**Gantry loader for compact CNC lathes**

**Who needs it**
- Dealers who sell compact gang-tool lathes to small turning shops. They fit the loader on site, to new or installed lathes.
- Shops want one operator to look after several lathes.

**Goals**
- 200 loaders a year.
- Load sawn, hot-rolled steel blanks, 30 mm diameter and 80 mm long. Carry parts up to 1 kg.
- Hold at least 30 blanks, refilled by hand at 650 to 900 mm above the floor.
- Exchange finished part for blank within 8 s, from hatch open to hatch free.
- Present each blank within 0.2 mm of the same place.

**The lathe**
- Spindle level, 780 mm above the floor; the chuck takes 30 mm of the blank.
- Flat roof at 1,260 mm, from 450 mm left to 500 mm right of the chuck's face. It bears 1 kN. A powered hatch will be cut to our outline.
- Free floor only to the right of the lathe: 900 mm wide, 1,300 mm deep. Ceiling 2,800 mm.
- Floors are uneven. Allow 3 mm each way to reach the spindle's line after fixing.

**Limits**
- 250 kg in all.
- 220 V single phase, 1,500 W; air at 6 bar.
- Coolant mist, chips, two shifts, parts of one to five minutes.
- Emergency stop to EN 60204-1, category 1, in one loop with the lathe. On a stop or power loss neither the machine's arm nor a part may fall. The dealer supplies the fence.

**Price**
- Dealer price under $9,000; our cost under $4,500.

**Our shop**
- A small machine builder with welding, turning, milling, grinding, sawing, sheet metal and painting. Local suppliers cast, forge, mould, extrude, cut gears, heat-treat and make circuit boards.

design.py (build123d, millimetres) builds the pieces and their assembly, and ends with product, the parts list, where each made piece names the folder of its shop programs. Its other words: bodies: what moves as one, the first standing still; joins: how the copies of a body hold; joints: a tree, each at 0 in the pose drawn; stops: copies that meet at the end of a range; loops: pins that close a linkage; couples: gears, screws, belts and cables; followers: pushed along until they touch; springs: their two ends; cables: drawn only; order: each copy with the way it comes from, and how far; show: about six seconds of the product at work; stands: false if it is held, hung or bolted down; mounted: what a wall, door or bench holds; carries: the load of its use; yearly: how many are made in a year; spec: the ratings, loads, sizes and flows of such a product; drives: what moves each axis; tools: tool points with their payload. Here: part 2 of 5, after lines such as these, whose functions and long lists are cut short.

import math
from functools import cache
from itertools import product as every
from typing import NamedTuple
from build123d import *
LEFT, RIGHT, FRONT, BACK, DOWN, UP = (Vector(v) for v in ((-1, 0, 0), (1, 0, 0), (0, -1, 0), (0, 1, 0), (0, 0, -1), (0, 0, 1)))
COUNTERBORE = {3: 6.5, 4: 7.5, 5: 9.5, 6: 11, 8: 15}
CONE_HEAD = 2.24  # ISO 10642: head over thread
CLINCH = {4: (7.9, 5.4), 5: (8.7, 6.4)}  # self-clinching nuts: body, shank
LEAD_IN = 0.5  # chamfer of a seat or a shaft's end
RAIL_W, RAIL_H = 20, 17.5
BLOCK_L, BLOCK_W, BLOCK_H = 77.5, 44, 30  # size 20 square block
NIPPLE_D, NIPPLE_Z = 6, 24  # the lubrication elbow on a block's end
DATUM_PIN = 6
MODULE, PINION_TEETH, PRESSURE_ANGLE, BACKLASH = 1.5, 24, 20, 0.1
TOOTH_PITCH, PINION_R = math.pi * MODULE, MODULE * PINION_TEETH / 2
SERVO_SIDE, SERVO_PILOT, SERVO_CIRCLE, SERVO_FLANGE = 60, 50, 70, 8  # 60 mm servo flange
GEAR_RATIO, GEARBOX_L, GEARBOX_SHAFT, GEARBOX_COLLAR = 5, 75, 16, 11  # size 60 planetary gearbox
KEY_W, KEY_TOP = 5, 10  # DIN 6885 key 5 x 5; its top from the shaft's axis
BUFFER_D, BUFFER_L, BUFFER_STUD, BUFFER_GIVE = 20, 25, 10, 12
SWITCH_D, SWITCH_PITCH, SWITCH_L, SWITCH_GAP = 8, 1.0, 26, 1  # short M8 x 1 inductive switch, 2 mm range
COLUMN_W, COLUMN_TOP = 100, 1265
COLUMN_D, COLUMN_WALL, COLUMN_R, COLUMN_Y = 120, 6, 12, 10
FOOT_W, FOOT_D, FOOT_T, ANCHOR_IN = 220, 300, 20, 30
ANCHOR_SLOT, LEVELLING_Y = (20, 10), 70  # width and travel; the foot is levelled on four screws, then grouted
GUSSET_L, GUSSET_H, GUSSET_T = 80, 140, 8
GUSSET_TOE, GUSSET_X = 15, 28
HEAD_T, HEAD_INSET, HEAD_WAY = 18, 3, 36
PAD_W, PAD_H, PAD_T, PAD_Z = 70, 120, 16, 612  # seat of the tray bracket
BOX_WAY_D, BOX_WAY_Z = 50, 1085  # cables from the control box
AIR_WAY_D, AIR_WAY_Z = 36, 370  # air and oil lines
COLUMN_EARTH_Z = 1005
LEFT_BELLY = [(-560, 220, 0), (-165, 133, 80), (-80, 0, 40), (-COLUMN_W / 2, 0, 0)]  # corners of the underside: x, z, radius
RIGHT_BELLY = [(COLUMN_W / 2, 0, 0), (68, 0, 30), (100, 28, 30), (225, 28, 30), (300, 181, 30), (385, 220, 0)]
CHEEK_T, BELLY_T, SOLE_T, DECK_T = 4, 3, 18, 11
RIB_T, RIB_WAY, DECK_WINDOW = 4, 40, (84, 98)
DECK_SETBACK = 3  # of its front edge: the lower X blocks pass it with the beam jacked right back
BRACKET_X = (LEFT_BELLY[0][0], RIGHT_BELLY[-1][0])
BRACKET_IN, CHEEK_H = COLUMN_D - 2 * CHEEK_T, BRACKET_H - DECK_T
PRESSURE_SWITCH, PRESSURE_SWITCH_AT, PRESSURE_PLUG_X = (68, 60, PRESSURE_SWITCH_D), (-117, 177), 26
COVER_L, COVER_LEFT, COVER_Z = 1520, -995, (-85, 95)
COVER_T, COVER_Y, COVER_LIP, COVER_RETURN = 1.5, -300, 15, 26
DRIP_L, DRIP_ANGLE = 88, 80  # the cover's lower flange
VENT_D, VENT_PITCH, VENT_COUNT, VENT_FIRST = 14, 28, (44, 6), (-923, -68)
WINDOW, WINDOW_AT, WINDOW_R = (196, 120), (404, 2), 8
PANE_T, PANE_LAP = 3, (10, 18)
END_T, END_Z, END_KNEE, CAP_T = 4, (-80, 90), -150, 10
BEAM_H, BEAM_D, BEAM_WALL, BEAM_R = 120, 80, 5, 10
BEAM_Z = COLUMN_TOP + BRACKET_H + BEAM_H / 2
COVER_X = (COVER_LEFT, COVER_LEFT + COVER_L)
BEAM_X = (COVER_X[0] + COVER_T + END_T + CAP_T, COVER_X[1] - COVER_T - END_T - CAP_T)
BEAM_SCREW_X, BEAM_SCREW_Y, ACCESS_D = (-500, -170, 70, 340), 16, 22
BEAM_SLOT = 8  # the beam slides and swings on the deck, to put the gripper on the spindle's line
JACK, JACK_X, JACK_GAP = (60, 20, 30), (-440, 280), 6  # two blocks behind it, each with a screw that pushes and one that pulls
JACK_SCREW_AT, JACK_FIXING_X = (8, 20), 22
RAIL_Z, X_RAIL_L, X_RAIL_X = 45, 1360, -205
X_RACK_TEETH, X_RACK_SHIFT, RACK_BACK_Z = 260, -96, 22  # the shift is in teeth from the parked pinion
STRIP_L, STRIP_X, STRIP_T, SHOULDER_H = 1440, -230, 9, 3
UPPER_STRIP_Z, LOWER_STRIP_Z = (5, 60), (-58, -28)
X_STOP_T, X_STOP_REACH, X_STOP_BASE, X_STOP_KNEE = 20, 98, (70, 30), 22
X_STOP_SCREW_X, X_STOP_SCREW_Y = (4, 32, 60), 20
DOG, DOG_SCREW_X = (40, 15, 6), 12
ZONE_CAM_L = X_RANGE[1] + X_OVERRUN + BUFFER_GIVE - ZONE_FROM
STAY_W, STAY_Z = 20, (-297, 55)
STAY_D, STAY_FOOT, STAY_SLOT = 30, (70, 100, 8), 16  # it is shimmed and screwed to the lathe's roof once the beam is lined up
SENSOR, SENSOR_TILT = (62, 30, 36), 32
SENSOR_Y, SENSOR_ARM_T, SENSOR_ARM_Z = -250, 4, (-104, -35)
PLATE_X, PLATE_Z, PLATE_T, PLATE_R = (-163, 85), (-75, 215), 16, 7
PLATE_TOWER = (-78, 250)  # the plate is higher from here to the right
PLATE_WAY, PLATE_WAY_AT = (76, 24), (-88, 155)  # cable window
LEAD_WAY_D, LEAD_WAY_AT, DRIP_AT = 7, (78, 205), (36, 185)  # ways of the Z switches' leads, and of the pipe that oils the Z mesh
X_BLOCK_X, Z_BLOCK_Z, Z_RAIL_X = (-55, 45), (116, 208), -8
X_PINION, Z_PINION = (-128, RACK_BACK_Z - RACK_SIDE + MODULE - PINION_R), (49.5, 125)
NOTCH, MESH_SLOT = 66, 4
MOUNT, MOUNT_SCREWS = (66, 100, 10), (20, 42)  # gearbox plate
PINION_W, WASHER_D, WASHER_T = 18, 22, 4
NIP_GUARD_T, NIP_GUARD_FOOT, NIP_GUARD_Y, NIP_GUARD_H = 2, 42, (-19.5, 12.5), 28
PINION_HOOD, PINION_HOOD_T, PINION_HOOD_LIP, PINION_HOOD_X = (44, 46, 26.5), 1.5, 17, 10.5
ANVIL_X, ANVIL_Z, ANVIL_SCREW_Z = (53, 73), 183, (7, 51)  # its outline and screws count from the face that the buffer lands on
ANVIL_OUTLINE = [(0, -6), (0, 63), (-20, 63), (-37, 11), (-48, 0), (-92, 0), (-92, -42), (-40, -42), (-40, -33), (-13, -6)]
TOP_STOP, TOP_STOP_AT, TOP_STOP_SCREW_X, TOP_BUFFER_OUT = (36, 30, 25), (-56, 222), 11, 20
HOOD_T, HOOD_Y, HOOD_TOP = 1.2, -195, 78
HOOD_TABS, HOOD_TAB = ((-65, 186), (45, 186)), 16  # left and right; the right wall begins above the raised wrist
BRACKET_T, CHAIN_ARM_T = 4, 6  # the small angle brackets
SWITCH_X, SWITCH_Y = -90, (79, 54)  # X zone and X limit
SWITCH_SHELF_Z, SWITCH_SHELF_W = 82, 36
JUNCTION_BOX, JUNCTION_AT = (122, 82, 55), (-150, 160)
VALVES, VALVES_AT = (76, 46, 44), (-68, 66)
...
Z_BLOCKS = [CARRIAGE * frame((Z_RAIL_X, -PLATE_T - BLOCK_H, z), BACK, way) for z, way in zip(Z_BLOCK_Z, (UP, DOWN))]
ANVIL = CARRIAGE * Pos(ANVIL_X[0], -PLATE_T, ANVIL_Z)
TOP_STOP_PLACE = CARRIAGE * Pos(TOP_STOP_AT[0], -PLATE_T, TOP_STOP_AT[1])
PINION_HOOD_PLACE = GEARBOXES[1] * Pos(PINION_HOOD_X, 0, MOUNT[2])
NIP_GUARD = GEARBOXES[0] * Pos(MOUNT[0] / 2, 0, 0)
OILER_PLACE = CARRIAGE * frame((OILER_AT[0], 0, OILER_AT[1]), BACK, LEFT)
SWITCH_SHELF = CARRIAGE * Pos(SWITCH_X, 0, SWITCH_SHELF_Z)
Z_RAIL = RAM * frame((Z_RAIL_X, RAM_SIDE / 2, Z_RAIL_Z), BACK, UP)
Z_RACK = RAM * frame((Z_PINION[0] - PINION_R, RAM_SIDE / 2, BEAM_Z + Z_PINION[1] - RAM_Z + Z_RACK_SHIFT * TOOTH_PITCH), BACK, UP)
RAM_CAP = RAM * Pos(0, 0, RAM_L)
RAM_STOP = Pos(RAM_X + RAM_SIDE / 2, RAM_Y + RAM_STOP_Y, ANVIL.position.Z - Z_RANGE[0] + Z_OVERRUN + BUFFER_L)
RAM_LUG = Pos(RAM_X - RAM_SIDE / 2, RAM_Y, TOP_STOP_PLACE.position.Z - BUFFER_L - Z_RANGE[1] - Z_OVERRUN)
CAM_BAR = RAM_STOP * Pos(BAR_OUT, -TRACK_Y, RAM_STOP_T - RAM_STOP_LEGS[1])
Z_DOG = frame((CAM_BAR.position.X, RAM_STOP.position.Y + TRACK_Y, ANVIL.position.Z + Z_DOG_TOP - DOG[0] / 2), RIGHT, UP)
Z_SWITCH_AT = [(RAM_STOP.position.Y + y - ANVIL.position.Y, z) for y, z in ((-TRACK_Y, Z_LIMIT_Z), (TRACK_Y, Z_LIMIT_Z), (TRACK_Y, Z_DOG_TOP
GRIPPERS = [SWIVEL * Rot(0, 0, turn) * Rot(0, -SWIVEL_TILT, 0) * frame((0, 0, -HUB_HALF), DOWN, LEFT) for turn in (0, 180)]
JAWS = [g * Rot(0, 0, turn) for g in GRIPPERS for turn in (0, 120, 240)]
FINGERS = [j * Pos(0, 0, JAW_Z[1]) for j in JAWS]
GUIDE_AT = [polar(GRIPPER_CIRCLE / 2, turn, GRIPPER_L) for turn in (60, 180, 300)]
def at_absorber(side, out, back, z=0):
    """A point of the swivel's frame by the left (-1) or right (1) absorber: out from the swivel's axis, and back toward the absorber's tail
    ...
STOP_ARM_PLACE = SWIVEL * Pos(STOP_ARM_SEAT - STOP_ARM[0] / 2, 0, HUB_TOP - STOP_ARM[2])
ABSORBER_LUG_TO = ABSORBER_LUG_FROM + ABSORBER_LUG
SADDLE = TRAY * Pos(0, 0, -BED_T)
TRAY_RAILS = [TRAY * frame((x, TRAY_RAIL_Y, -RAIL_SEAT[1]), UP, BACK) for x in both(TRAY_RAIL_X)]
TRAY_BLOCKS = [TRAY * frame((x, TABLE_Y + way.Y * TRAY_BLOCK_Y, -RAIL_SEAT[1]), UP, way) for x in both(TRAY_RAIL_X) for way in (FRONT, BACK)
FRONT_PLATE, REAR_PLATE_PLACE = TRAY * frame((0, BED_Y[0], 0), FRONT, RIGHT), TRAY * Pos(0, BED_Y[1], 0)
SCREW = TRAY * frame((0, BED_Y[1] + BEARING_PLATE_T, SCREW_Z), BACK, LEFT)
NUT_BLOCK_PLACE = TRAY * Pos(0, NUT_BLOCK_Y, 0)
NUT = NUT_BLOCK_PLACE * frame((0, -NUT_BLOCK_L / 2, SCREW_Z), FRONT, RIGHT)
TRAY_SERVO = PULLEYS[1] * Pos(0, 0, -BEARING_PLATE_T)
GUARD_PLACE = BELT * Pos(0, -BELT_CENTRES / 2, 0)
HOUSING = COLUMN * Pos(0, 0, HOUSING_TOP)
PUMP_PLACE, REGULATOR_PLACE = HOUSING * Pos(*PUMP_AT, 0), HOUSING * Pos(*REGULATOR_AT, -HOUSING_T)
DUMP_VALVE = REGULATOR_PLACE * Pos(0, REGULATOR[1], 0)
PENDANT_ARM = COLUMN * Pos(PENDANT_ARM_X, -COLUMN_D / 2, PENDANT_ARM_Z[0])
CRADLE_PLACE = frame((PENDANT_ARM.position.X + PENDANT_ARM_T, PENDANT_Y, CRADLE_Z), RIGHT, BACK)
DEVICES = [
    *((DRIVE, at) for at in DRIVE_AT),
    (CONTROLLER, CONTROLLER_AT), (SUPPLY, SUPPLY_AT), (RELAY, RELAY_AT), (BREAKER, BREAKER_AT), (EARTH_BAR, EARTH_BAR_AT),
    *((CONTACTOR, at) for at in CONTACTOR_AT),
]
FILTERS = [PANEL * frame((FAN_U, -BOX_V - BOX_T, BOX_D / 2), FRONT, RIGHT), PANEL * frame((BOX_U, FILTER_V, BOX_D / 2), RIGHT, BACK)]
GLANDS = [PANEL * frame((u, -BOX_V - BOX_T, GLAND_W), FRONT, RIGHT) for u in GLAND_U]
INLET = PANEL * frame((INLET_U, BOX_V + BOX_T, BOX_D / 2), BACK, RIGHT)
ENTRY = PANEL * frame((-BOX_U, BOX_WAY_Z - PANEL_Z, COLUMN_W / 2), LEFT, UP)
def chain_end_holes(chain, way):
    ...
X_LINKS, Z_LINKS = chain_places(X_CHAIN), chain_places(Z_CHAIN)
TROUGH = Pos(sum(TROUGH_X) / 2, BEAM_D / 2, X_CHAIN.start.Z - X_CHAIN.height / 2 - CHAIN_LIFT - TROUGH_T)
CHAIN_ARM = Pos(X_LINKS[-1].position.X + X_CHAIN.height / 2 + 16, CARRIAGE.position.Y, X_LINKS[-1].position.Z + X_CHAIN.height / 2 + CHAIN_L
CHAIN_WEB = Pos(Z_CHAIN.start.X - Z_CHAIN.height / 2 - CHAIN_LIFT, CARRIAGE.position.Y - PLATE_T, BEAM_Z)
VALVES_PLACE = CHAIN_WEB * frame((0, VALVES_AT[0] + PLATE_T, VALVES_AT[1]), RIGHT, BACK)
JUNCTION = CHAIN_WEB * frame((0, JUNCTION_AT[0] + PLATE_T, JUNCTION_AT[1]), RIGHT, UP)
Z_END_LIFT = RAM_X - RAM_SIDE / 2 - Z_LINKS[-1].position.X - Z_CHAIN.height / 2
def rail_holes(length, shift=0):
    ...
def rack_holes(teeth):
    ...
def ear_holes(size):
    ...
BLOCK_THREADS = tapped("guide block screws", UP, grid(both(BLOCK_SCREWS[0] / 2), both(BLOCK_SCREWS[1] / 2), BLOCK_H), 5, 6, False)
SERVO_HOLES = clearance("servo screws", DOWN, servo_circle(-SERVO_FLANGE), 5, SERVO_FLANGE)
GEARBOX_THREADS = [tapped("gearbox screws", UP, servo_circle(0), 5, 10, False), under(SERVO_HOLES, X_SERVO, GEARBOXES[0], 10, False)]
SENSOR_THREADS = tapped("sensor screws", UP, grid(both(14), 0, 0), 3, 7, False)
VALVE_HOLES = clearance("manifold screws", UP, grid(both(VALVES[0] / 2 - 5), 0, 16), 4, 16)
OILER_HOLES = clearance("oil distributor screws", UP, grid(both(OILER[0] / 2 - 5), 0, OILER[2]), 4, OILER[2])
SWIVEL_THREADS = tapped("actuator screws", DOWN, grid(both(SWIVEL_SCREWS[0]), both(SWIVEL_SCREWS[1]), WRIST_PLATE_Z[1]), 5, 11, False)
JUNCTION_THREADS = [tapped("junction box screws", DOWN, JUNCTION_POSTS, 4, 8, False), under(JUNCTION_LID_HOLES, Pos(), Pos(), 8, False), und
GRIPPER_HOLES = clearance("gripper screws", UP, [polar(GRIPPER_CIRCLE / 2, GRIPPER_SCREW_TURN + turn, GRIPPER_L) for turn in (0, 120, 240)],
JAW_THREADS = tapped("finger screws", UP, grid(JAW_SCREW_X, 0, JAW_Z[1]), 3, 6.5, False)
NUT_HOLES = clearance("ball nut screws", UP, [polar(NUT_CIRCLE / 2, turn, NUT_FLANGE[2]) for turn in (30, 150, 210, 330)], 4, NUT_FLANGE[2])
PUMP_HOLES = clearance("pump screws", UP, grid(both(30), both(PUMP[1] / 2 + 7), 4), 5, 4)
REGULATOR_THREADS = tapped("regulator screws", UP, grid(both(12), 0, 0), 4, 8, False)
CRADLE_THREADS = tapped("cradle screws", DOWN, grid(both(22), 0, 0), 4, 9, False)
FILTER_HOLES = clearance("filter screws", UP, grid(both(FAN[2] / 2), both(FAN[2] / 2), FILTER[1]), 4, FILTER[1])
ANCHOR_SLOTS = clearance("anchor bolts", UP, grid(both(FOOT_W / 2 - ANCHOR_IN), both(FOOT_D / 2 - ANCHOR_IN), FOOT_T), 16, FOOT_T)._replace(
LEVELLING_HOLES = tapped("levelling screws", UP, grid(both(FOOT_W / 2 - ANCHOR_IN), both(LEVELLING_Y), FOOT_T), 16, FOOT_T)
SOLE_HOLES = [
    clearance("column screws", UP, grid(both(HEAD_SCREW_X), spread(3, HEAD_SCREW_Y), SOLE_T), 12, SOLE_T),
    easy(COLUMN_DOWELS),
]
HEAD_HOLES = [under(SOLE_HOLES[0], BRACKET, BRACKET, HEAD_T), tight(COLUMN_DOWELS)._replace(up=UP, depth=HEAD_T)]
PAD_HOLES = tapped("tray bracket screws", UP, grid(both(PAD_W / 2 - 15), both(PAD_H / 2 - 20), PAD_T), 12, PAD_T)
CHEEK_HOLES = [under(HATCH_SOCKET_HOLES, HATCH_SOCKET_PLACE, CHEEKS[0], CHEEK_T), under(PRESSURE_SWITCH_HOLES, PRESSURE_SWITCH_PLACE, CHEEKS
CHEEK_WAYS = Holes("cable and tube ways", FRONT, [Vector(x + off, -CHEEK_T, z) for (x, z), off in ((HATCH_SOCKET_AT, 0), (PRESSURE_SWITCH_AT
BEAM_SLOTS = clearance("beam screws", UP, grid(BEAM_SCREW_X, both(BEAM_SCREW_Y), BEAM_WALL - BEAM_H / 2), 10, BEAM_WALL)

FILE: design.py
JACK_HOLES = [
    clearance("jack block screws", UP, grid(both(JACK_FIXING_X), JACK[1] / 2, JACK[2]), 6, JACK[2]),
    tapped("push screw", BACK, grid(-JACK_SCREW_AT[0], JACK[1], JACK_SCREW_AT[1]), 8, JACK[1]),
    clearance("pull screw", BACK, grid(JACK_SCREW_AT[0], JACK[1], JACK_SCREW_AT[1]), 6, JACK[1]),
]
DECK_HOLES = [under(BEAM_SLOTS, BEAM, DECK, DECK_T), under(JACK_HOLES[0], JACKS, DECK, DECK_T)]
X_STOP_HOLES = [
    clearance("stop screws", UP, grid(X_STOP_SCREW_X, both(X_STOP_SCREW_Y), X_STOP_T / 2), 6, X_STOP_T),
    tapped("buffer", RIGHT, grid(0, CARRIAGE.position.Y - PLATE_T / 2, 0), 6, X_STOP_T),
]
X_STOP_SCREWS = X_STOP_HOLES[0]._replace(at=[Vector(p.X, p.Y, BEAM_H / 2 + X_STOP_T) for p in seen(X_STOP_HOLES[0], X_STOPS, BEAM).at])
DOG_HOLES = clearance("dog screws", UP, grid(both(DOG_SCREW_X), 0, DOG[2]), 4, DOG[2], cone=True)
ZONE_CAM_HOLES = DOG_HOLES._replace(at=grid(spread(3, ZONE_CAM_L / 2 - 15), 0, DOG[2]))
TROUGH_HOLES = clearance("trough screws", BACK, grid(spread(4, 225), TROUGH_T, TROUGH_WALLS[0] - 9), 5, TROUGH_T)
TROUGH_NUTS = seen(chain_end_holes(X_CHAIN, -1), X_LINKS[0], TROUGH, -BAR_T - CHAIN_LIFT - TROUGH_T)._replace(up=DOWN, d=CLINCH[4][1], depth=TROUGH_T, cone=False)
BEAM_HOLES = [
    Holes("access holes", UP, grid(BEAM_SCREW_X, both(BEAM_SCREW_Y), BEAM_H / 2), ACCESS_D, BEAM_WALL),
    under(X_STOP_SCREWS, BEAM, BEAM, BEAM_WALL),
    under(DOG_HOLES, X_DOGS, BEAM, BEAM_WALL),
    under(ZONE_CAM_HOLES, ZONE_CAM, BEAM, BEAM_WALL),
    under(JACK_HOLES[2], JACKS, BEAM, BEAM_WALL, gap=JACK_GAP),
    under(TROUGH_HOLES, TROUGH, BEAM, BEAM_WALL),
]
LOWER_STRIP_HOLES = [under(rail_holes(X_RAIL_L), X_RAILS[0], STRIP, STRIP_T)]

UPPER_STRIP_HOLES = [under(rail_holes(X_RAIL_L), X_RAILS[1], STRIP, STRIP_T), under(rack_holes(X_RACK_TEETH), X_RACK, STRIP, STRIP_T)]
CAP_HOLES = [tapped("end plate screws", LEFT, grid(-CAP_T / 2, both(25), both(42)), 6, CAP_T), tapped("stay screws", LEFT, grid(-CAP_T / 2, 0, both(35)), 8, CAP_T)]
STAY_HOLES = seen(over(CAP_HOLES[1], CAPS[0], STAY, STAY_W), STAY, STAY, END_T)
STAY_FOOT_SLOTS = clearance("roof screws", UP, grid(0, both(STAY_FOOT[1] / 2 - 18), 0), 8, STAY_FOOT[2])
COVER_HOLES = [clearance("cover screws", way, grid(x, COVER_Y + 18, spread(3, 60, 5)), 4, COVER_T) for way, x in zip((LEFT, RIGHT), COVER_X)]
PANE_HOLES = clearance("pane studs", UP, grid(both(WINDOW[0] / 2 - 12), both(WINDOW[1] / 2 + PANE_LAP[1] / 2), PANE_T), 4, PANE_T)
STUD_HOLES = seen(PANE_HOLES, PANE, BEAM, -PANE_T)._replace(d=4, depth=COVER_T)
SENSOR_ARM_HOLES = [clearance("sensor arm screws", RIGHT, grid(SENSOR_ARM_T, 0, (38, 58)), 4, SENSOR_ARM_T), over(SENSOR_THREADS, SENSOR_PLACE, SENSOR_ARM, SENSOR_ARM_T)]
END_PLATE_HOLES = [*(over(h, CAPS[0], END_PLATES[0], END_T) for h in CAP_HOLES), under(COVER_HOLES[0], BEAM, END_PLATES[0], END_T), under(SENSOR_ARM_HOLES[0], SENSOR_ARM, END_PLATES[1], END_T)]

PINION_HOOD_HOLES = clearance("pinion hood screws", UP, grid(0, both(35), PINION_HOOD_T), 4, PINION_HOOD_T)
MOUNT_HOLES = [
    over(GEARBOX_THREADS[0], Pos(), Pos(), MOUNT[2], sunk=5.5),
    tapped("mesh screws", DOWN, grid(both(MOUNT_SCREWS[0]), both(MOUNT_SCREWS[1]), 0), 6, MOUNT[2]),
    bored("gearbox pilot", DOWN, grid(0, 0, 0), SERVO_PILOT, MOUNT[2]),  # size 60 gearbox
    under(PINION_HOOD_HOLES, PINION_HOOD_PLACE, GEARBOXES[1], MOUNT[2]),
]
NIP_GUARD_HOLES = clearance("guard screws", RIGHT, grid(NIP_GUARD_T, both(14), MOUNT[2] / 2), 4, NIP_GUARD_T)
MOUNT_EDGE_HOLES = under(NIP_GUARD_HOLES, NIP_GUARD, GEARBOXES[0], 7, False)
MESH_SLOTS = [over(MOUNT_HOLES[1], g, CARRIAGE, PLATE_T) for g in GEARBOXES]
ANVIL_T = ANVIL_X[1] - ANVIL_X[0]
ANVIL_HOLES = [
    tapped("anvil screws", BACK, grid(ANVIL_T / 2, 0, ANVIL_SCREW_Z), 8, 17, False),
    tapped("switches", LEFT, [Vector(0, *at) for at in Z_SWITCH_AT], SWITCH_D, ANVIL_T, pitch=SWITCH_PITCH),
]
TOP_STOP_HOLES = [
    tapped("stop screws", BACK, grid(both(TOP_STOP_SCREW_X), 0, TOP_STOP[2] / 2), 6, 17, False),
    tapped("buffer", DOWN, grid(0, -TOP_BUFFER_OUT, 0), 6, BUFFER_STUD + 1, False),
]
HOOD_HOLES = [clearance("cover screws", way, grid(x + way.X * HOOD_T, -PLATE_T / 2, tabs), 4, HOOD_T) for way, x, tabs in zip((LEFT, RIGHT), PLATE_X, HOOD_TABS)]
SHELF_HOLES = [
    clearance("switch shelf screws", BACK, grid(both(10), BRACKET_T, 20), 4, BRACKET_T),
    tapped("switches", UP, grid(0, SWITCH_Y, BRACKET_T), SWITCH_D, BRACKET_T, pitch=SWITCH_PITCH),
]
CHAIN_ARM_HOLES = [clearance("chain arm screws", BACK, grid(both(12), CHAIN_ARM_T, 24), 5, CHAIN_ARM_T), under(chain_end_holes(X_CHAIN, 1), X_LINKS[-1], CHAIN_ARM, CHAIN_ARM_T, gap=CHAIN_LIFT)]
CHAIN_WEB_HOLES = [
    clearance("chain web screws", FRONT, grid(26, -BRACKET_T, (180, 204)), 5, BRACKET_T),
    under(chain_end_holes(Z_CHAIN, -1), Z_LINKS[0], CHAIN_WEB, BRACKET_T, gap=CHAIN_LIFT),
    under(VALVE_HOLES, VALVES_PLACE, CHAIN_WEB, BRACKET_T),
    over(JUNCTION_THREADS[0], JUNCTION, CHAIN_WEB, BRACKET_T),
]
NIPPLE_AT = Vector((BLOCK_L + NIPPLE_D) / 2, 0, NIPPLE_Z)
DATUM_HOLES = [  # reamed in one clamping: the blocks are pushed against these pins, which sets the ram square to X
    tight(reamed("X datum pins", BACK, grid(X_BLOCK_X, 0, RAIL_Z + (BLOCK_W + DATUM_PIN) / 2), DATUM_PIN, PLATE_T)),
    tight(reamed("Z datum pins", FRONT, grid(Z_RAIL_X - (BLOCK_W + DATUM_PIN) / 2, -PLATE_T, Z_BLOCK_Z), DATUM_PIN, PLATE_T)),
]
OIL_WAYS = Holes("oil ways", BACK, [*(Vector(Z_RAIL_X, 0, point(b, NIPPLE_AT).Z - BEAM_Z) for b in Z_BLOCKS), Vector(DRIP_AT[0], 0, DRIP_AT[1])], 4.5, PLATE_T)
PLATE_HOLES = [
    over(BLOCK_THREADS, X_BLOCKS, CARRIAGE, PLATE_T, sunk=5.5),
    over(BLOCK_THREADS, Z_BLOCKS, CARRIAGE, PLATE_T, sunk=5.5),
    over(ANVIL_HOLES[0], ANVIL, CARRIAGE, PLATE_T),
    under(SHELF_HOLES[0], SWITCH_SHELF, CARRIAGE, 8.5, False),
    under(OILER_HOLES, OILER_PLACE, CARRIAGE, 10, False),
    under(CHAIN_ARM_HOLES[0], CHAIN_ARM, CARRIAGE, PLATE_T),
    under(CHAIN_WEB_HOLES[0], CHAIN_WEB, CARRIAGE, PLATE_T),
    over(TOP_STOP_HOLES[0], TOP_STOP_PLACE, CARRIAGE, PLATE_T),
    tapped("earth point", BACK, grid(EARTH_AT[0], 0, EARTH_AT[1]), 4, 8, False),
    *DATUM_HOLES,
    OIL_WAYS,
    Holes("lead way", BACK, grid(LEAD_WAY_AT[0], 0, LEAD_WAY_AT[1]), LEAD_WAY_D, PLATE_T),
    *(under(h, CARRIAGE, CARRIAGE, 8, False) for h in HOOD_HOLES),
]

RAM_CAP_HOLES = clearance("cap screws", UP, grid(both(RAM_SCREWS / 2), both(RAM_SCREWS / 2), RAM_CAP_T), 6, RAM_CAP_T)
RAM_STOP_HOLES = [
    clearance("stop screws", RIGHT, grid(RAM_STOP_T, both(RAM_SIDE_SCREW_Y), RAM_STOP_SCREW_Z), 6, RAM_STOP_T, cone=True),
    tapped("buffer", UP, grid(RAM_BUFFER_OUT, 0, RAM_STOP_T), 6, RAM_STOP_T),
]
CAM_BAR_HOLES = clearance("cam bar screws", RIGHT, grid(BAR_THICK, 0, BAR_SCREW_Z), 4, BAR_THICK, cone=True)
RAM_LUG_HOLES = clearance("lug screws", LEFT, grid(-RAM_LUG_FLANGE, both(RAM_SIDE_SCREW_Y), -RAM_LUG_T / 2), 6, RAM_LUG_FLANGE)
ADAPTER_TOP = RAM_Z - WRIST_Z
WRIST_PLATE_T = WRIST_PLATE_Z[1] - WRIST_PLATE_Z[0]
WRIST_DOWELS = reamed("dowels", UP, grid(sum(WRIST_SCREW_X) / 2, both(WRIST_DOWEL_Y), WRIST_PLATE_Z[1]), RAM_DOWEL, WRIST_PLATE_T)
WRIST_PLATE_HOLES = [
    over(SWIVEL_THREADS, SWIVEL, SWIVEL, WRIST_PLATE_T, sunk=6),
    clearance("adapter screws", DOWN, grid(WRIST_SCREW_X, both(WRIST_SCREW_Y), WRIST_PLATE_Z[0]), 5, WRIST_PLATE_T, sunk=6),
    tapped("nozzle", DOWN, grid(NOZZLE_X, 0, WRIST_PLATE_Z[0]), 5, WRIST_PLATE_T),
    bored("actuator pilot", UP, grid(0, 0, WRIST_PLATE_Z[1]), SWIVEL_PILOT, WRIST_PLATE_T),
    WRIST_DOWELS._replace(name="dowel", at=WRIST_DOWELS.at[1:]),
]
WRIST_PLATE_SLOT = WRIST_DOWELS._replace(at=WRIST_DOWELS.at[:1], depth=WRIST_DOWEL_SLOT[1])
ABSORBER_THREADS = [tapped("absorber", at_absorber(side, 0, 1), [at_absorber(side, ABSORBER_R, ABSORBER_LUG_TO, ABSORBER_Z)], ABSORBER_D, ABSORBER_LUG, pitch=ABSORBER_PITCH) for side in both(1)]
ADAPTER_HOLES = [
    clearance("ram screws", DOWN, grid(both(RAM_SCREWS / 2), both(RAM_SCREWS / 2), ADAPTER_TOP - ADAPTER_FLANGE), 6, ADAPTER_FLANGE),
    tight(reamed("dowels", UP, grid(both(10), (RAM_SIDE - RAM_BACK_WALL) / 2, ADAPTER_TOP), RAM_DOWEL, ADAPTER_FLANGE)),
    under(WRIST_PLATE_HOLES[1], SWIVEL, WRIST, 11, False),
    seen(tight(WRIST_DOWELS)._replace(up=DOWN, depth=8, through=False, point=118), SWIVEL, WRIST),
    Holes("eyes", FRONT, grid(0, -ADAPTER_D / 2, ADAPTER_EYES), 10, ADAPTER_D),
    Holes("tube way", UP, grid(0, 0, ADAPTER_TOP), ADAPTER_BORE, ADAPTER_TOP - ADAPTER_WAY_Z - (ADAPTER_WAY[1] - ADAPTER_WAY[0]) / 2, lead=1),
]
RAM_HOLES = [
    under(rail_holes(Z_RAIL_L, Z_RAIL_SHIFT), Z_RAIL, RAM, RAM_BACK_WALL),
    under(rack_holes(Z_RACK_TEETH), Z_RACK, RAM, 10, False),
    under(chain_end_holes(Z_CHAIN, 1), Z_LINKS[-1], RAM, RAM_WALL, gap=Z_END_LIFT),
    under(RAM_STOP_HOLES[0], RAM_STOP, RAM, RAM_SIDE_SCREW_DEPTH),
    under(RAM_LUG_HOLES, RAM_LUG, RAM, RAM_SIDE_SCREW_DEPTH),
    under(DOG_HOLES, Z_DOG, RAM, RAM_WALL + 1, gap=BAR_OUT),
    under(CAM_BAR_HOLES, CAM_BAR, RAM, 9.5, gap=BAR_OUT),
    under(RAM_CAP_HOLES, RAM_CAP, RAM, 12, False),
    under(ADAPTER_HOLES[0], WRIST, RAM, 15, False),
    easy(seen(ADAPTER_HOLES[1], WRIST, RAM)._replace(up=DOWN, d=RAM_DOWEL, depth=8, through=False)),
]
GRIPPER_PINS = reamed("gripper pins", UP, grid(0, both(GRIPPER_PIN_Y), 0), 3, 5, False)
AIR_MEET = AIR_UP / math.sin(math.radians(SWIVEL_TILT)) - AIR_OFF  # where the air ways meet, along the swivel's axis
GRIPPER_PORTS = Holes("gripper ports", UP, grid(-AIR_UP, both(AIR_Y), 0), AIR_D, HUB_HALF + (AIR_MEET - AIR_OFF) * math.sin(math.radians(SWIVEL_TILT)) + 1, through=False)
HUB_HOLES = [
    clearance("hub screw", DOWN, grid(0, 0, -HUB_NOSE), 8, HUB_NOSE + HUB_TOP - HUB_RECESS, sunk=32),
    bored("flange seat", UP, grid(0, 0, HUB_TOP), SWIVEL_FLANGE, HUB_RECESS, False),
    reamed("flange pin", UP, grid(*HUB_PIN_AT, HUB_TOP - HUB_RECESS), HUB_PIN, 6, False),
    Holes("air ways", UP, grid(both(AIR_OFF), both(AIR_Y), HUB_TOP - HUB_RECESS), AIR_D, HUB_TOP - HUB_RECESS - AIR_MEET + 1, through=False),
    *(h for g in GRIPPERS for h in (under(GRIPPER_HOLES, g, SWIVEL, 8, False), seen(GRIPPER_PINS, g, SWIVEL), seen(GRIPPER_PORTS, g, SWIVEL))),
]
SEAL_SEATS = [seal_seats(HUB_HOLES[3]), *(seal_seats(seen(GRIPPER_PORTS, g, SWIVEL)) for g in GRIPPERS)]
HUB_HOLES += SEAL_SEATS
STOP_ARM_HOLES = clearance("stop arm screws", LEFT, grid(-STOP_ARM[0] / 2, both(STOP_ARM_SCREW_Y), STOP_ARM[2] / 2), 5, STOP_ARM[0])
STOP_ARM_THREADS = under(STOP_ARM_HOLES, STOP_ARM_PLACE, SWIVEL, 11, False)
FINGER_HOLES = over(JAW_THREADS, JAWS[0], FINGERS[0], FINGER_BASE)
STAR_HOLES = [
    reamed("guides", UP, [Vector(p.X, p.Y, STAR_T) for p in GUIDE_AT], GUIDE_D + GUIDE_PLAY, STAR_T)._replace(lead=0),
    Holes("recess", DOWN, grid(0, 0, 0), *STAR_RECESS, through=False),
    Holes("spring seat", DOWN, grid(0, 0, 0), *STAR_BORE, through=False),
]

BED_SCREW_HOLES = clearance("saddle screws", UP, grid(both(BED_SCREW_X), BED_SCREW_Y, 0), 8, BED_T, sunk=8.5)
SADDLE_HOLES = [under(BED_SCREW_HOLES, TRAY, SADDLE, SADDLE_T), tapped("switches", DOWN, grid(0, TRAY_SWITCH_Y, -SADDLE_T), SWITCH_D, SADDLE_T, pitch=SWITCH_PITCH)]
BED_DOWELS = [tight(reamed("dowels", way, grid(both(BED_DOWEL_X), y, -BED_T / 2), BED_DOWEL, depth, False)) for way, y, depth in zip((FRONT, BACK), BED_Y, BED_DOWEL_DEPTHS)]
SCREW_COVER_HOLES = [clearance("cover screws", UP, grid(both(SCREW_COVER_SCREW_X), y + side, BEARING_PLATE_TOP + SCREW_COVER_T), 4, SCREW_COVER_T) for y, side in zip(BED_Y, SCREW_COVER_SCREW_Y)]
FRONT_PLATE_HOLES = [
    clearance("bed screws", UP, grid(both(BEARING_PLATE_SCREW_X), -BED_T / 2, BEARING_PLATE_T), 6, BEARING_PLATE_T, sunk=6.5),
    bored("bearing seat", DOWN, grid(0, SCREW_Z, 0), FRONT_BEARING[1], FRONT_BEARING[2] + 1, False),  # 608, free to float
    easy(reamed("dowels", DOWN, grid(both(BED_DOWEL_X), -BED_T / 2, 0), BED_DOWEL, BEARING_PLATE_T)),
    under(SCREW_COVER_HOLES[0], TRAY, FRONT_PLATE, 8, False),
]
RETAINER_HOLES = clearance("retainer screws", UP, grid(both(19), 0, RETAINER[2]), 4, RETAINER[2])
GUARD_HOLES = clearance("guard screws", UP, grid(both(GUARD[0] / 2 + 9), 0, GUARD_T), 4, GUARD_T)
REAR_PLATE_HOLES = [
    clearance("bed screws", BACK, grid(both(BEARING_PLATE_SCREW_X), BEARING_PLATE_T, -BED_T / 2), 6, BEARING_PLATE_T, sunk=6.5),
    under(RETAINER_HOLES, SCREW, REAR_PLATE_PLACE, BEARING_PLATE_T),
    under(GUARD_HOLES, GUARD_PLACE, REAR_PLATE_PLACE, BEARING_PLATE_T),
    easy(reamed("dowels", FRONT, grid(both(BED_DOWEL_X), 0, -BED_T / 2), BED_DOWEL, BEARING_PLATE_T)),
    bored("bearing seat", BACK, grid(0, BEARING_PLATE_T, SCREW_Z), REAR_BEARING[1], REAR_BEARING[2], False),  # 6000
    Holes("screw way", BACK, grid(0, BEARING_PLATE_T, SCREW_Z), REAR_BEARING[1] - 4, BEARING_PLATE_T),
    under(SCREW_COVER_HOLES[1], TRAY, REAR_PLATE_PLACE, 8, False),
]
BOLT_SLOTS = seen(SERVO_HOLES, TRAY_SERVO, REAR_PLATE_PLACE, -SERVO_FLANGE - BEARING_PLATE_T)._replace(up=BACK, depth=BEARING_PLATE_T)
NUT_SLOTS = BOLT_SLOTS._replace(d=NUT_SLOT[0], depth=NUT_SLOT[1])
PILOT_SLOT = seen(Holes("servo pilot", DOWN, grid(0, 0, 0), SERVO_PILOT + PILOT_PLAY, BEARING_PLATE_T), TRAY_SERVO, REAR_PLATE_PLACE)  # 60 mm servo flange
BED_HOLES = [
    BED_SCREW_HOLES,
    under(rail_holes(TRAY_RAIL_L), TRAY_RAILS, TRAY, 10, False),
    *BED_DOWELS,
    under(FRONT_PLATE_HOLES[0], FRONT_PLATE, TRAY, 13, False),
    under(REAR_PLATE_HOLES[0], REAR_PLATE_PLACE, TRAY, 13, False),
]
NUT_BLOCK_HOLES = [
    tapped("table screws", UP, grid(*map(both, NUT_BLOCK_SCREWS), NUT_BLOCK_Z[1]), 5, 12, False),
    under(NUT_HOLES, NUT, NUT_BLOCK_PLACE, 10, False),
    bored("nut seat", FRONT, grid(0, -NUT_BLOCK_L / 2, SCREW_Z), NUT_D, NUT_BLOCK_L),  # body of the 1210 ball nut
    *(tapped("buffer", way, grid(TRAY_BUFFER_AT[0], way.Y * NUT_BLOCK_L / 2, TRAY_BUFFER_AT[1]), 6, BUFFER_STUD + 1, False) for way in (FRONT, BACK)),
]

TABLE_HOLES = [
    over(BLOCK_THREADS, TRAY_BLOCKS, TABLE, TABLE_T, sunk=5.5),
    over(NUT_BLOCK_HOLES[0], NUT_BLOCK_PLACE, TABLE, TABLE_T, sunk=5.5),
    tight(reamed("pallet pins", UP, grid(both(PALLET_PIN_X), 0, TABLE_T), PALLET_PIN, TABLE_T)),
]
NESTS = spread(NEST_COUNT, NEST_PITCH)
PALLET_PIN_HOLES = [Holes("pallet pin", DOWN, grid(x, 0, 0), PALLET_PIN + 0.2, PALLET_T, lead=1) for x in both(PALLET_PIN_X)]
PALLET_HOLES = [
    PALLET_PIN_HOLES[0],
    Holes("nests", UP, grid(NESTS, NESTS, PALLET_T), NEST_D, NEST_DEPTH, through=False, lead=1),
    Holes("drains", UP, grid(NESTS, NESTS, PALLET_T - NEST_DEPTH), DRAIN_D, PALLET_T - NEST_DEPTH),
]

HOUSING_HOLES = [
    clearance("housing screws", FRONT, grid(both(22), -COLUMN_D / 2 - HOUSING_T, 20), 6, HOUSING_T),
    clearance("housing screws", LEFT, grid(-COLUMN_W / 2 - HOUSING_T, -20, (-100, -30)), 6, HOUSING_T),
    over(REGULATOR_THREADS, [REGULATOR_PLACE, DUMP_VALVE], HOUSING, HOUSING_T),
    seen(PUMP_HOLES, PUMP_PLACE, HOUSING, -PUMP_HOLES.depth - HOUSING_T)._replace(up=DOWN, d=CLINCH[5][1], depth=HOUSING_T),
    Holes("oil line way", UP, grid(OIL_WAY[0], OIL_WAY[1], 0), OIL_WAY_D, HOUSING_T),
]
PENDANT_ARM_HOLES = [clearance("pendant arm screws", FRONT, grid([x - PENDANT_ARM_X for x in both(PENDANT_SCREW_X)], -PENDANT_ARM_T, (15, 130)), 6, PENDANT_ARM_T), over(CRADLE_THREADS, CRADLE_PLACE, PENDANT_ARM, PENDANT_ARM_T)]
DOOR_Z = BOX_D + DOOR_GAP
DOOR_HOLES = clearance("door screws", UP, grid(both(DOOR_SCREWS[0]), spread(4, DOOR_SCREWS[1]), DOOR_Z + BOX_T), 4, BOX_T)
DOOR_STUD_HOLE = Holes("earth stud", DOWN, grid(*DOOR_EARTH, DOOR_Z), 4, BOX_T)
WALL_HOLE = Holes("opening", UP, grid(0, 0, 0), 0, BOX_T)
FILTER_WAYS = [[seen(WALL_HOLE._replace(d=FILTER_WAY), place, PANEL), seen(FILTER_HOLES, place, PANEL, -FILTER[1])._replace(depth=BOX_T)] for place in FILTERS]
BOX_HOLES = [seen(DOOR_HOLES, PANEL, PANEL, -DOOR_GAP - 2 * BOX_T)._replace(up=DOWN, d=CLINCH[4][1]), seen(WALL_HOLE._replace(d=BOX_WAY_D + 0.5), ENTRY, PANEL), *FILTER_WAYS[1]]
BOX_ROOF_HOLES = [seen(WALL_HOLE._replace(d=INLET_D + 0.5), INLET, PANEL)]
BOX_FLOOR_HOLES = [seen(WALL_HOLE._replace(d=GLAND_D + 0.5), GLANDS, PANEL), *FILTER_WAYS[0]]
PANEL_V = BOX_V + PANEL_RIM
PANEL_HOLES = [
    clearance("panel screws", DOWN, grid([y - PANEL_Y for y in PANEL_SCREW_Y], both(PANEL_V - PANEL_EAR / 2), -PANEL_T), 6, PANEL_T),
    tapped("device screws", UP, [Vector(*at) + p + DOWN * EAR[2] for size, at in DEVICES for p in ear_holes(size).at], 4, PANEL_T),
    tapped("earth point", UP, grid(*PANEL_EARTH, 0), 4, PANEL_T),
]
COLUMN_HOLES = [
    *(under(h, HOUSING, COLUMN, COLUMN_WALL) for h in HOUSING_HOLES[:2]),
    under(PENDANT_ARM_HOLES[0], PENDANT_ARM, COLUMN, COLUMN_WALL),
    under(PANEL_HOLES[0], PANEL, COLUMN, COLUMN_WALL),
    tapped("earth point", BACK, grid(0, COLUMN_D / 2, COLUMN_EARTH_Z), 4, COLUMN_WALL),
    Holes("cable way", BACK, grid(0, COLUMN_D / 2, BOX_WAY_Z), BOX_WAY_D, COLUMN_WALL),
    Holes("air and oil way", FRONT, grid(0, -COLUMN_D / 2, AIR_WAY_Z), AIR_WAY_D, COLUMN_WALL),
]


# ---------------------------------------------------------------- Features that many pieces share
CUT = Mode.SUBTRACT
ON_TOP, BELOW = (Align.CENTER, Align.CENTER, Align.MIN), (Align.CENTER, Align.CENTER, Align.MAX)


def block(x, y, z, mode=Mode.ADD):
    """A box between three pairs of limits."""
    with Locations((min(x), min(y), min(z))):
        Box(*(max(v) - min(v) for v in (x, y, z)), align=Align.MIN, mode=mode)


def barrel(d, z, at=None, mode=Mode.ADD):
    """A cylinder between two heights, on the z axis or at the places given."""
    with Locations(*(at or [(0, 0, 0)])), Locations((0, 0, min(z))):
        Cylinder(d / 2, max(z) - min(z), align=ON_TOP, mode=mode)


def drill(*patterns):
    for h in patterns:
        with Locations(*(frame(p, h.up) for p in h.at)):
            Cylinder(h.d / 2, h.depth, align=BELOW, mode=CUT)
            if h.kind in ("tapped", "reamed") and not h.through:
                Cylinder(h.core[0] / 2, h.core[1], align=BELOW, mode=CUT)
            if h.sunk:
                Cylinder(COUNTERBORE[h.screw] / 2, h.sunk, align=BELOW, mode=CUT)
            if h.cone:
                rim = CONE_HEAD * h.screw / 2
                Cone(h.d / 2, rim, rim - h.d / 2, align=BELOW, mode=CUT)
            if h.lead:
                Cone(h.d / 2, h.d / 2 + h.lead, h.lead, align=BELOW, mode=CUT)
            if 0 < h.point < 180:
                with Locations((0, 0, -h.core[1])):
                    Cone(0, h.core[0] / 2, h.core[0] / 2 / math.tan(math.radians(h.point / 2)), align=BELOW, mode=CUT)


def slots(holes, travel, way):
    """The pattern's holes drawn out along `way`."""
    with BuildSketch(*(Plane(p, x_dir=way, z_dir=holes.up) for p in holes.at), mode=Mode.PRIVATE) as outline:
        SlotCenterToCenter(travel, holes.d)
    extrude(outline.sketch, amount=holes.depth, dir=-holes.up, mode=CUT)


def fold(at, out, normal, width, t, angle=90):
    """A bend of one thickness's radius. It begins at `at` on the sheet's underside, runs `out` and turns toward `normal`, or away if negative. Gives the plane of the flat that follows."""
    start = Plane(at, x_dir=out.cross(normal), z_dir=normal)
    axis = Axis(start.origin + normal * (2 * t if angle > 0 else -t), start.x_dir * (1 if angle > 0 else -1))
    with BuildSketch(Plane(start.origin + normal * t / 2, x_dir=start.x_dir, z_dir=out), mode=Mode.PRIVATE) as section:
        Rectangle(width, t)
    revolve(section.sketch, axis, abs(angle))
    turned = lambda v: v.rotate(Axis((0, 0, 0), axis.direction), abs(angle))
    return Plane(axis.position + turned(start.origin - axis.position), x_dir=start.x_dir, z_dir=turned(normal))


def flange(at, out, normal, width, length, t, angle=90):
    """A bend and the flat after it. Gives the place and the two ways at which a further bend begins."""
    flat = fold(at, out, normal, width, t, angle)
    with Locations(flat):
        Box(width, length, t, align=(Align.CENTER, Align.MIN, Align.MIN))
    return flat.origin + flat.y_dir * length, flat.y_dir, flat.z_dir


def bent_section(plane, corners, t, side=Side.LEFT):
    """The section of a strip whose one face runs through corners (x, y, radius)."""
    with BuildSketch(plane, mode=Mode.PRIVATE) as section:
        with BuildLine():
            FilletPolyline(*(c[:2] for c in corners), radius=[c[2] for c in corners[1:-1]])
            offset(amount=t, side=side)
        make_face()
    return section.sketch


def flat_plate(width, height, t, corner, middle=(0, 0), z=0):
    """A rectangular plate with round corners, from z upward."""
    with BuildSketch(Plane.XY.offset(z), mode=Mode.PRIVATE) as outline, Locations(middle):
        RectangleRounded(width, height, corner)
    extrude(outline.sketch, amount=t)


def box_section(plane, width, height, wall, corner):
    with BuildSketch(plane, mode=Mode.PRIVATE) as section:
        RectangleRounded(width, height, corner)
        RectangleRounded(width - 2 * wall, height - 2 * wall, corner - wall, mode=CUT)
    return section.sketch


def hexagon(across_flats, z, mode=Mode.ADD):
    with BuildSketch(Plane.XY.offset(min(z)), mode=Mode.PRIVATE) as outline:
        RegularPolygon(across_flats / 2, 6, major_radius=False)
    extrude(outline.sketch, amount=max(z) - min(z), mode=mode)


# ---------------------------------------------------------------- Column
def make_foot():
    with BuildPart() as foot:
        flat_plate(FOOT_W, FOOT_D, FOOT_T, 15)
        slots(ANCHOR_SLOTS, ANCHOR_SLOT[1], BACK)
        drill(LEVELLING_HOLES)
        barrel(HEAD_WAY, (0, FOOT_T), mode=CUT)
    return foot.part


def make_gusset():
    with BuildPart() as gusset:
        with BuildSketch(Plane.YZ):
            Polygon((10, 0), (GUSSET_L, 0), (GUSSET_L, GUSSET_TOE), (GUSSET_TOE, GUSSET_H), (0, GUSSET_H), (0, 10), align=None)
        extrude(amount=GUSSET_T / 2, both=True)
    return gusset.part


def make_column():
    with BuildPart() as column:
        extrude(box_section(Plane.XY.offset(FOOT_T), COLUMN_W, COLUMN_D, COLUMN_WALL, COLUMN_R), amount=COLUMN_TOP - HEAD_T - FOOT_T)
        drill(*COLUMN_HOLES)
    return column.part


def make_column_head():
    with BuildPart() as head:
        flat_plate(COLUMN_W - 2 * HEAD_INSET, COLUMN_D - 2 * HEAD_INSET, HEAD_T, COLUMN_R - HEAD_INSET, z=-HEAD_T)
        barrel(HEAD_WAY, (-HEAD_T, 0), mode=CUT)
        drill(*HEAD_HOLES)
    return head.part


def make_column_pad():
    with BuildPart() as pad:
        Box(PAD_W, PAD_H, PAD_T, align=ON_TOP)
        drill(PAD_HOLES)
    return pad.part


# ---------------------------------------------------------------- Beam bracket
def make_bracket_cheek():
    corners = LEFT_BELLY[:-1] + RIGHT_BELLY[1:]
    with BuildPart() as cheek:
        with BuildSketch(Plane.XZ):
            with BuildLine():
                FilletPolyline(*(c[:2] for c in corners), radius=[c[2] for c in corners[1:-1]])
                Polyline(corners[-1][:2], (BRACKET_X[1], CHEEK_H), (BRACKET_X[0], CHEEK_H), corners[0][:2])
            make_face()
        extrude(amount=CHEEK_T, dir=FRONT)
        drill(*CHEEK_HOLES, CHEEK_WAYS)
    return cheek.part


def belly(corners):
    with BuildPart() as strip:
        extrude(bent_section(Plane.XZ, corners, BELLY_T), amount=BRACKET_IN / 2, both=True)
    return strip.part


def make_left_belly():
    return belly(LEFT_BELLY)


def make_right_belly():
    return belly(RIGHT_BELLY)


def make_bracket_sole():
    with BuildPart() as sole:
        Box(COLUMN_W, BRACKET_IN, SOLE_T, align=ON_TOP)
        barrel(HEAD_WAY, (0, SOLE_T), mode=CUT)
        drill(*SOLE_HOLES)
    return sole.part


def make_bracket_rib():
    with BuildPart() as rib:
        with BuildSketch(Plane.YZ):
            Rectangle(BRACKET_IN, CHEEK_H - SOLE_T, align=(Align.CENTER, Align.MIN))
            with Locations((0, PRESSURE_SWITCH_AT[1] - SOLE_T - 10)):
                Circle(RIB_WAY / 2, mode=CUT)
        extrude(amount=RIB_T / 2, both=True)
    return rib.part


def make_bracket_deck():
    with BuildPart() as deck:
        with BuildSketch():
            with Locations((sum(BRACKET_X) / 2, DECK_SETBACK / 2)):
                Rectangle(BRACKET_X[1] - BRACKET_X[0], COLUMN_D - DECK_SETBACK)
            RectangleRounded(*DECK_WINDOW, 6, mode=CUT)
        extrude(amount=-DECK_T)
        drill(*DECK_HOLES)
    return deck.part


# ---------------------------------------------------------------- Beam
def make_beam():
    with BuildPart() as beam:
        extrude(box_section(Plane.YZ.offset(BEAM_X[0]), BEAM_D, BEAM_H, BEAM_WALL, BEAM_R), amount=BEAM_X[1] - BEAM_X[0])
        slots(BEAM_SLOTS, BEAM_SLOT, BACK)
        drill(*BEAM_HOLES)
    return beam.part


def make_jack_block():
    with BuildPart() as jack:
        Box(*JACK, align=(Align.CENTER, Align.MIN, Align.MIN))
        drill(*JACK_HOLES)
    return jack.part


def make_beam_cap():
    with BuildPart() as cap:
        with BuildSketch(Plane.YZ):
            RectangleRounded(BEAM_D - BEAM_WALL, BEAM_H - BEAM_WALL, BEAM_R - BEAM_WALL / 2)
        extrude(amount=CAP_T / 2, both=True)
        drill(*CAP_HOLES)
    return cap.part


def make_upper_strip():
    """Seat of the upper rail and the rack; the shoulder between them locates both."""
    with BuildPart() as strip:
        block(both(STRIP_L / 2), UPPER_STRIP_Z, (0, STRIP_T))
        block(both(STRIP_L / 2), (RACK_BACK_Z, RAIL_Z - RAIL_W / 2), (STRIP_T, STRIP_T + SHOULDER_H))
        drill(*UPPER_STRIP_HOLES)
    return strip.part


def make_lower_strip():
    with BuildPart() as strip:
        block(both(STRIP_L / 2), LOWER_STRIP_Z, (0, STRIP_T))
        drill(*LOWER_STRIP_HOLES)
    return strip.part


def make_stay():
    with BuildPart() as stay:
        block(both(STAY_W / 2), both(STAY_D / 2), STAY_Z)
        drill(STAY_HOLES)
    return stay.part


def make_stay_foot():
    with BuildPart() as foot:
        flat_plate(*STAY_FOOT, 6, z=-STAY_FOOT[2])
        slots(STAY_FOOT_SLOTS, STAY_SLOT, BACK)
    return foot.part


def make_end_plate():
    nose = COVER_Y + 2 * COVER_T + 0.5
    with BuildPart() as plate:
        with BuildSketch(Plane.YZ) as outline:
            Polygon((nose, END_Z[0]), (END_KNEE, END_Z[0]), (-BEAM_D / 2, -BEAM_H / 2), (BEAM_D / 2, -BEAM_H / 2), (BEAM_D / 2, BEAM_H / 2), (-BEAM_D / 2, BEAM_H / 2), (END_KNEE, END_Z[1]), (nose, END_Z[1]), align=None)
            fillet(outline.vertices(), 5)
        extrude(amount=END_T / 2, both=True)
        drill(*END_PLATE_HOLES)
    return plate.part


def make_beam_cover():
    bend = 2 * COVER_T
    x, z = (COVER_X[0] + bend, COVER_X[1] - bend), (COVER_Z[0] + bend, COVER_Z[1] - bend)
    length, height, middle = x[1] - x[0], z[1] - z[0], Vector(sum(x) / 2, COVER_Y, sum(z) / 2)
    with BuildPart() as cover:
        block(x, (COVER_Y, COVER_Y + COVER_T), z)
        flange(middle + UP * height / 2, UP, BACK, length, COVER_LIP, COVER_T)
        flange(middle + DOWN * height / 2, DOWN, BACK, length, DRIP_L, COVER_T, DRIP_ANGLE)
        for way in (LEFT, RIGHT):
            flange(middle + way * length / 2, way, BACK, height, COVER_RETURN, COVER_T)
        drill(*COVER_HOLES, STUD_HOLES)
        with BuildSketch(Plane.XZ.offset(-COVER_Y)), Locations(WINDOW_AT):
            RectangleRounded(*WINDOW, WINDOW_R)
        extrude(amount=COVER_T, dir=BACK, mode=CUT)
        with Locations(Plane.XZ.offset(-COVER_Y)), Locations(VENT_FIRST), GridLocations(VENT_PITCH, VENT_PITCH, *VENT_COUNT, align=(Align.MIN, Align.MIN)):
            Hole(VENT_D / 2, COVER_T)
    return cover.part


def make_amber_pane():
    with BuildPart() as pane:
        flat_plate(WINDOW[0] + 2 * PANE_LAP[0], WINDOW[1] + 2 * PANE_LAP[1], PANE_T, WINDOW_R)
        drill(PANE_HOLES)
    return pane.part


def make_chain_trough():
    corners = [(0, TROUGH_WALLS[0], 0), (0, 0, 2 * TROUGH_T), (TROUGH_W, 0, 2 * TROUGH_T), (TROUGH_W, TROUGH_WALLS[1], 0)]
    with BuildPart() as trough:
        extrude(bent_section(Plane.YZ, corners, TROUGH_T), amount=(TROUGH_X[1] - TROUGH_X[0]) / 2, both=True)
        drill(TROUGH_HOLES, TROUGH_NUTS)
    return trough.part


def make_x_stop():
    """Its arm holds a buffer in the carriage plate's way; turned over, it serves the other end."""
    (length, half), t, knee = X_STOP_BASE, X_STOP_T, X_STOP_KNEE
    with BuildPart() as stop:
        with BuildSketch() as outline:
            Polygon((-t, -X_STOP_REACH), (0, -X_STOP_REACH), (0, -half - knee), (knee, -half), (length, -half), (length, half), (-t, half), align=None)
            fillet(outline.vertices().group_by(Axis.Y)[-1] + outline.vertices().group_by(Axis.Y)[-2], 4)
        extrude(amount=t / 2, both=True)
        drill(*X_STOP_HOLES)
    return stop.part


def make_switch_dog():
    with BuildPart() as dog:
        Box(*DOG, align=ON_TOP)
        drill(DOG_HOLES)
    return dog.part


def make_zone_cam():
    """While the switch sees it, the loader is clear of the lathe; its left end is the home of X."""
    with BuildPart() as cam:
        Box(ZONE_CAM_L, BAR_W, DOG[2], align=ON_TOP)
        drill(ZONE_CAM_HOLES)
    return cam.part


def make_sensor_arm():
    tip = polar(SENSOR[0] + 8, -SENSOR_TILT)
    corners = [(0, SENSOR_ARM_Z[1] - SENSOR_ARM_Z[0], 0), (0, 0, 2 * SENSOR_ARM_T), (tip.X, tip.Y, 0)]
    with BuildPart() as arm:
        extrude(bent_section(Plane.XZ, corners, SENSOR_ARM_T), amount=SENSOR[1] / 2 - 3, both=True)
        drill(*SENSOR_ARM_HOLES)
    return arm.part


# ---------------------------------------------------------------- Carriage
def make_carriage_plate():
    """A notch in each side passes a gearbox; slots let its plate move to set the mesh."""
    (left, right), (low, high), (step, top) = PLATE_X, PLATE_Z, PLATE_TOWER
    with BuildPart() as plate:
        with BuildSketch(Plane.XZ) as outline:
            Polygon((left, low), (right, low), (right, top), (step, top), (step, high), (left, high), align=None)
            fillet(outline.vertices().sort_by_distance((step, high, 0))[0], PLATE_R)
            for (x, z), way in ((X_PINION, -1), (Z_PINION, 1)):
                with Locations((x + way * NOTCH / 2, z)):
                    RectangleRounded(2 * NOTCH, NOTCH, PLATE_R, mode=CUT)
            with Locations(PLATE_WAY_AT):
                SlotOverall(*PLATE_WAY, mode=CUT)
        extrude(amount=PLATE_T, dir=FRONT)
        for holes, way in zip(MESH_SLOTS, (UP, RIGHT)):
            slots(holes, MESH_SLOT, way)
        drill(*PLATE_HOLES)
    return plate.part


def make_gearbox_plate():
    with BuildPart() as plate:
        flat_plate(*MOUNT, 4)
        drill(*MOUNT_HOLES, MOUNT_EDGE_HOLES)
    return plate.part


def make_pinion_guard():
    """Closes the channel between rack and lower rail, so that no finger reaches the X mesh."""
    with BuildPart() as guard:
        with BuildSketch(Plane.YZ):
            Rectangle(NIP_GUARD_FOOT, MOUNT[2], align=(Align.CENTER, Align.MIN))
            with Locations((NIP_GUARD_Y[0], 0)):
                Rectangle(NIP_GUARD_Y[1] - NIP_GUARD_Y[0], NIP_GUARD_H, align=Align.MIN)
        extrude(amount=NIP_GUARD_T)
        drill(NIP_GUARD_HOLES)
    return guard.part

def make_pinion_hood():
    """Bridges the Z pinion, and closes both ways into its mesh."""
    (width, span, depth), t = PINION_HOOD, PINION_HOOD_T
    y = span / 2 - 2 * t
    with BuildPart() as hood:
        block(both(width / 2), both(y), (depth - t, depth))
        for way in (FRONT, BACK):
            flange(*flange(way * y + UP * depth, way, DOWN, width, depth - 4 * t, t), width, PINION_HOOD_LIP, t, -90)
        drill(PINION_HOOD_HOLES)
    return hood.part


PINION_BORE, KEYWAY_TOP, KEYWAY_R = bored("shaft seat", DOWN, grid(0, 0, 0), GEARBOX_SHAFT, PINION_W), KEY_TOP + 0.3, 0.5


def make_pinion():
    base, root, tip = PINION_R * math.cos(math.radians(PRESSURE_ANGLE)), PINION_R - 1.25 * MODULE, PINION_R + MODULE

    def half_tooth(r):
        involute = lambda a: math.tan(a) - a
        return math.degrees((TOOTH_PITCH / 2 - BACKLASH) / (2 * PINION_R) + involute(math.radians(PRESSURE_ANGLE)) - involute(math.acos(min(base / r, 1))))

    radii, step = [base + (tip - base) * k / 5 for k in range(6)], 360 / PINION_TEETH
    with BuildPart() as pinion:
        with BuildSketch():
            with BuildLine():
                for turn in (k * step for k in range(PINION_TEETH)):
                    for side in (-1, 1):
                        Line(polar(root, turn + side * half_tooth(base)), polar(base, turn + side * half_tooth(base)))
                        Spline(*(polar(r, turn + side * half_tooth(r)) for r in radii))
                    ThreePointArc(*(polar(tip, turn + side * half_tooth(tip)) for side in (-1, 0, 1)))
                    ThreePointArc(polar(root, turn + half_tooth(base)), polar(root, turn + step / 2), polar(root, turn + step - half_tooth(base)))
            make_face()
        extrude(amount=PINION_W)
        drill(PINION_BORE)
        with BuildSketch():  # DIN 6885 keyway, rounded for the quench
            RectangleRounded(KEYWAY_TOP, KEY_W, KEYWAY_R, align=(Align.MIN, Align.CENTER))
        extrude(amount=PINION_W, mode=CUT)
    return pinion.part


END_WASHER_HOLE = clearance("end screw", UP, grid(0, 0, WASHER_T), 5, WASHER_T, cone=True)


def make_end_washer():
    with BuildPart() as washer:
        barrel(WASHER_D, (0, WASHER_T))
        chamfer(washer.faces().sort_by(Axis.Z)[-1].edges(), LEAD_IN)
        drill(END_WASHER_HOLE)
    return washer.part


def make_anvil():
    """The ram's buffer lands on its nose, which also holds the three Z switches."""
    with BuildPart() as anvil:
        with BuildSketch(Plane.YZ) as outline:
            Polygon(*ANVIL_OUTLINE, align=None)
            fillet(outline.vertices().filter_by(lambda corner: corner.X < 0), 4)
        extrude(amount=ANVIL_T)
        drill(*ANVIL_HOLES)
    return anvil.part


def make_top_stop():
    """Holds the buffer that the ram's lug meets on the way up."""
    with BuildPart() as stop:
        Box(*TOP_STOP, align=(Align.CENTER, Align.MAX, Align.MIN))
        drill(*TOP_STOP_HOLES)
    return stop.part


def angle_bracket(width, upright, reach, t, holes):
    """An angle of strip: one leg stands on the carriage plate's back, the other reaches over the beam."""
    with BuildPart() as bracket:
        extrude(bent_section(Plane.YZ, [(0, upright, 0), (0, 0, 2 * t), (reach, 0, 0)], t), amount=width / 2, both=True)
        drill(*holes)
    return bracket.part


def make_switch_shelf():
    return angle_bracket(SWITCH_SHELF_W, 29, max(SWITCH_Y) + 14, BRACKET_T, SHELF_HOLES)


def make_chain_arm():
    return angle_bracket(44, 34, X_CHAIN.start.Y + X_CHAIN.width / 2 - CARRIAGE.position.Y, CHAIN_ARM_T, CHAIN_ARM_HOLES)


def make_chain_web():
    """Carries the fixed end of the Z chain, the valves under it and the junction box in front."""
    t, foot, low = BRACKET_T, (168, PLATE_Z[1]), VALVES_AT[1] - VALVES[1] / 2
    box_y, box_z = spread(2, JUNCTION_BOX[1], JUNCTION_AT[0] + PLATE_T), spread(2, JUNCTION_BOX[0], JUNCTION_AT[1])
    valve_y = spread(2, VALVES[0], VALVES_AT[0] + PLATE_T)
    with BuildPart() as web:
        with BuildSketch(Plane.YZ):
            Polygon(
                (-2 * t, foot[1]), (box_y[1] + 6, foot[1]), (box_y[1], box_z[1]), (box_y[0], box_z[1]), (box_y[0], box_z[0]),
                (valve_y[0], low), (valve_y[1], low), (valve_y[1], foot[0] - 6), (-2 * t, foot[0]), align=None)
            with Locations((sum(box_y) / 2, JUNCTION_AT[1])):
                RectangleRounded(JUNCTION_BOX[1] - 30, JUNCTION_BOX[0] - 30, 10, mode=CUT)
        extrude(amount=t, dir=LEFT)
        flange(Vector(-t, -2 * t, sum(foot) / 2), BACK, RIGHT, foot[1] - foot[0], 34, t)
        drill(*CHAIN_WEB_HOLES)
    return web.part
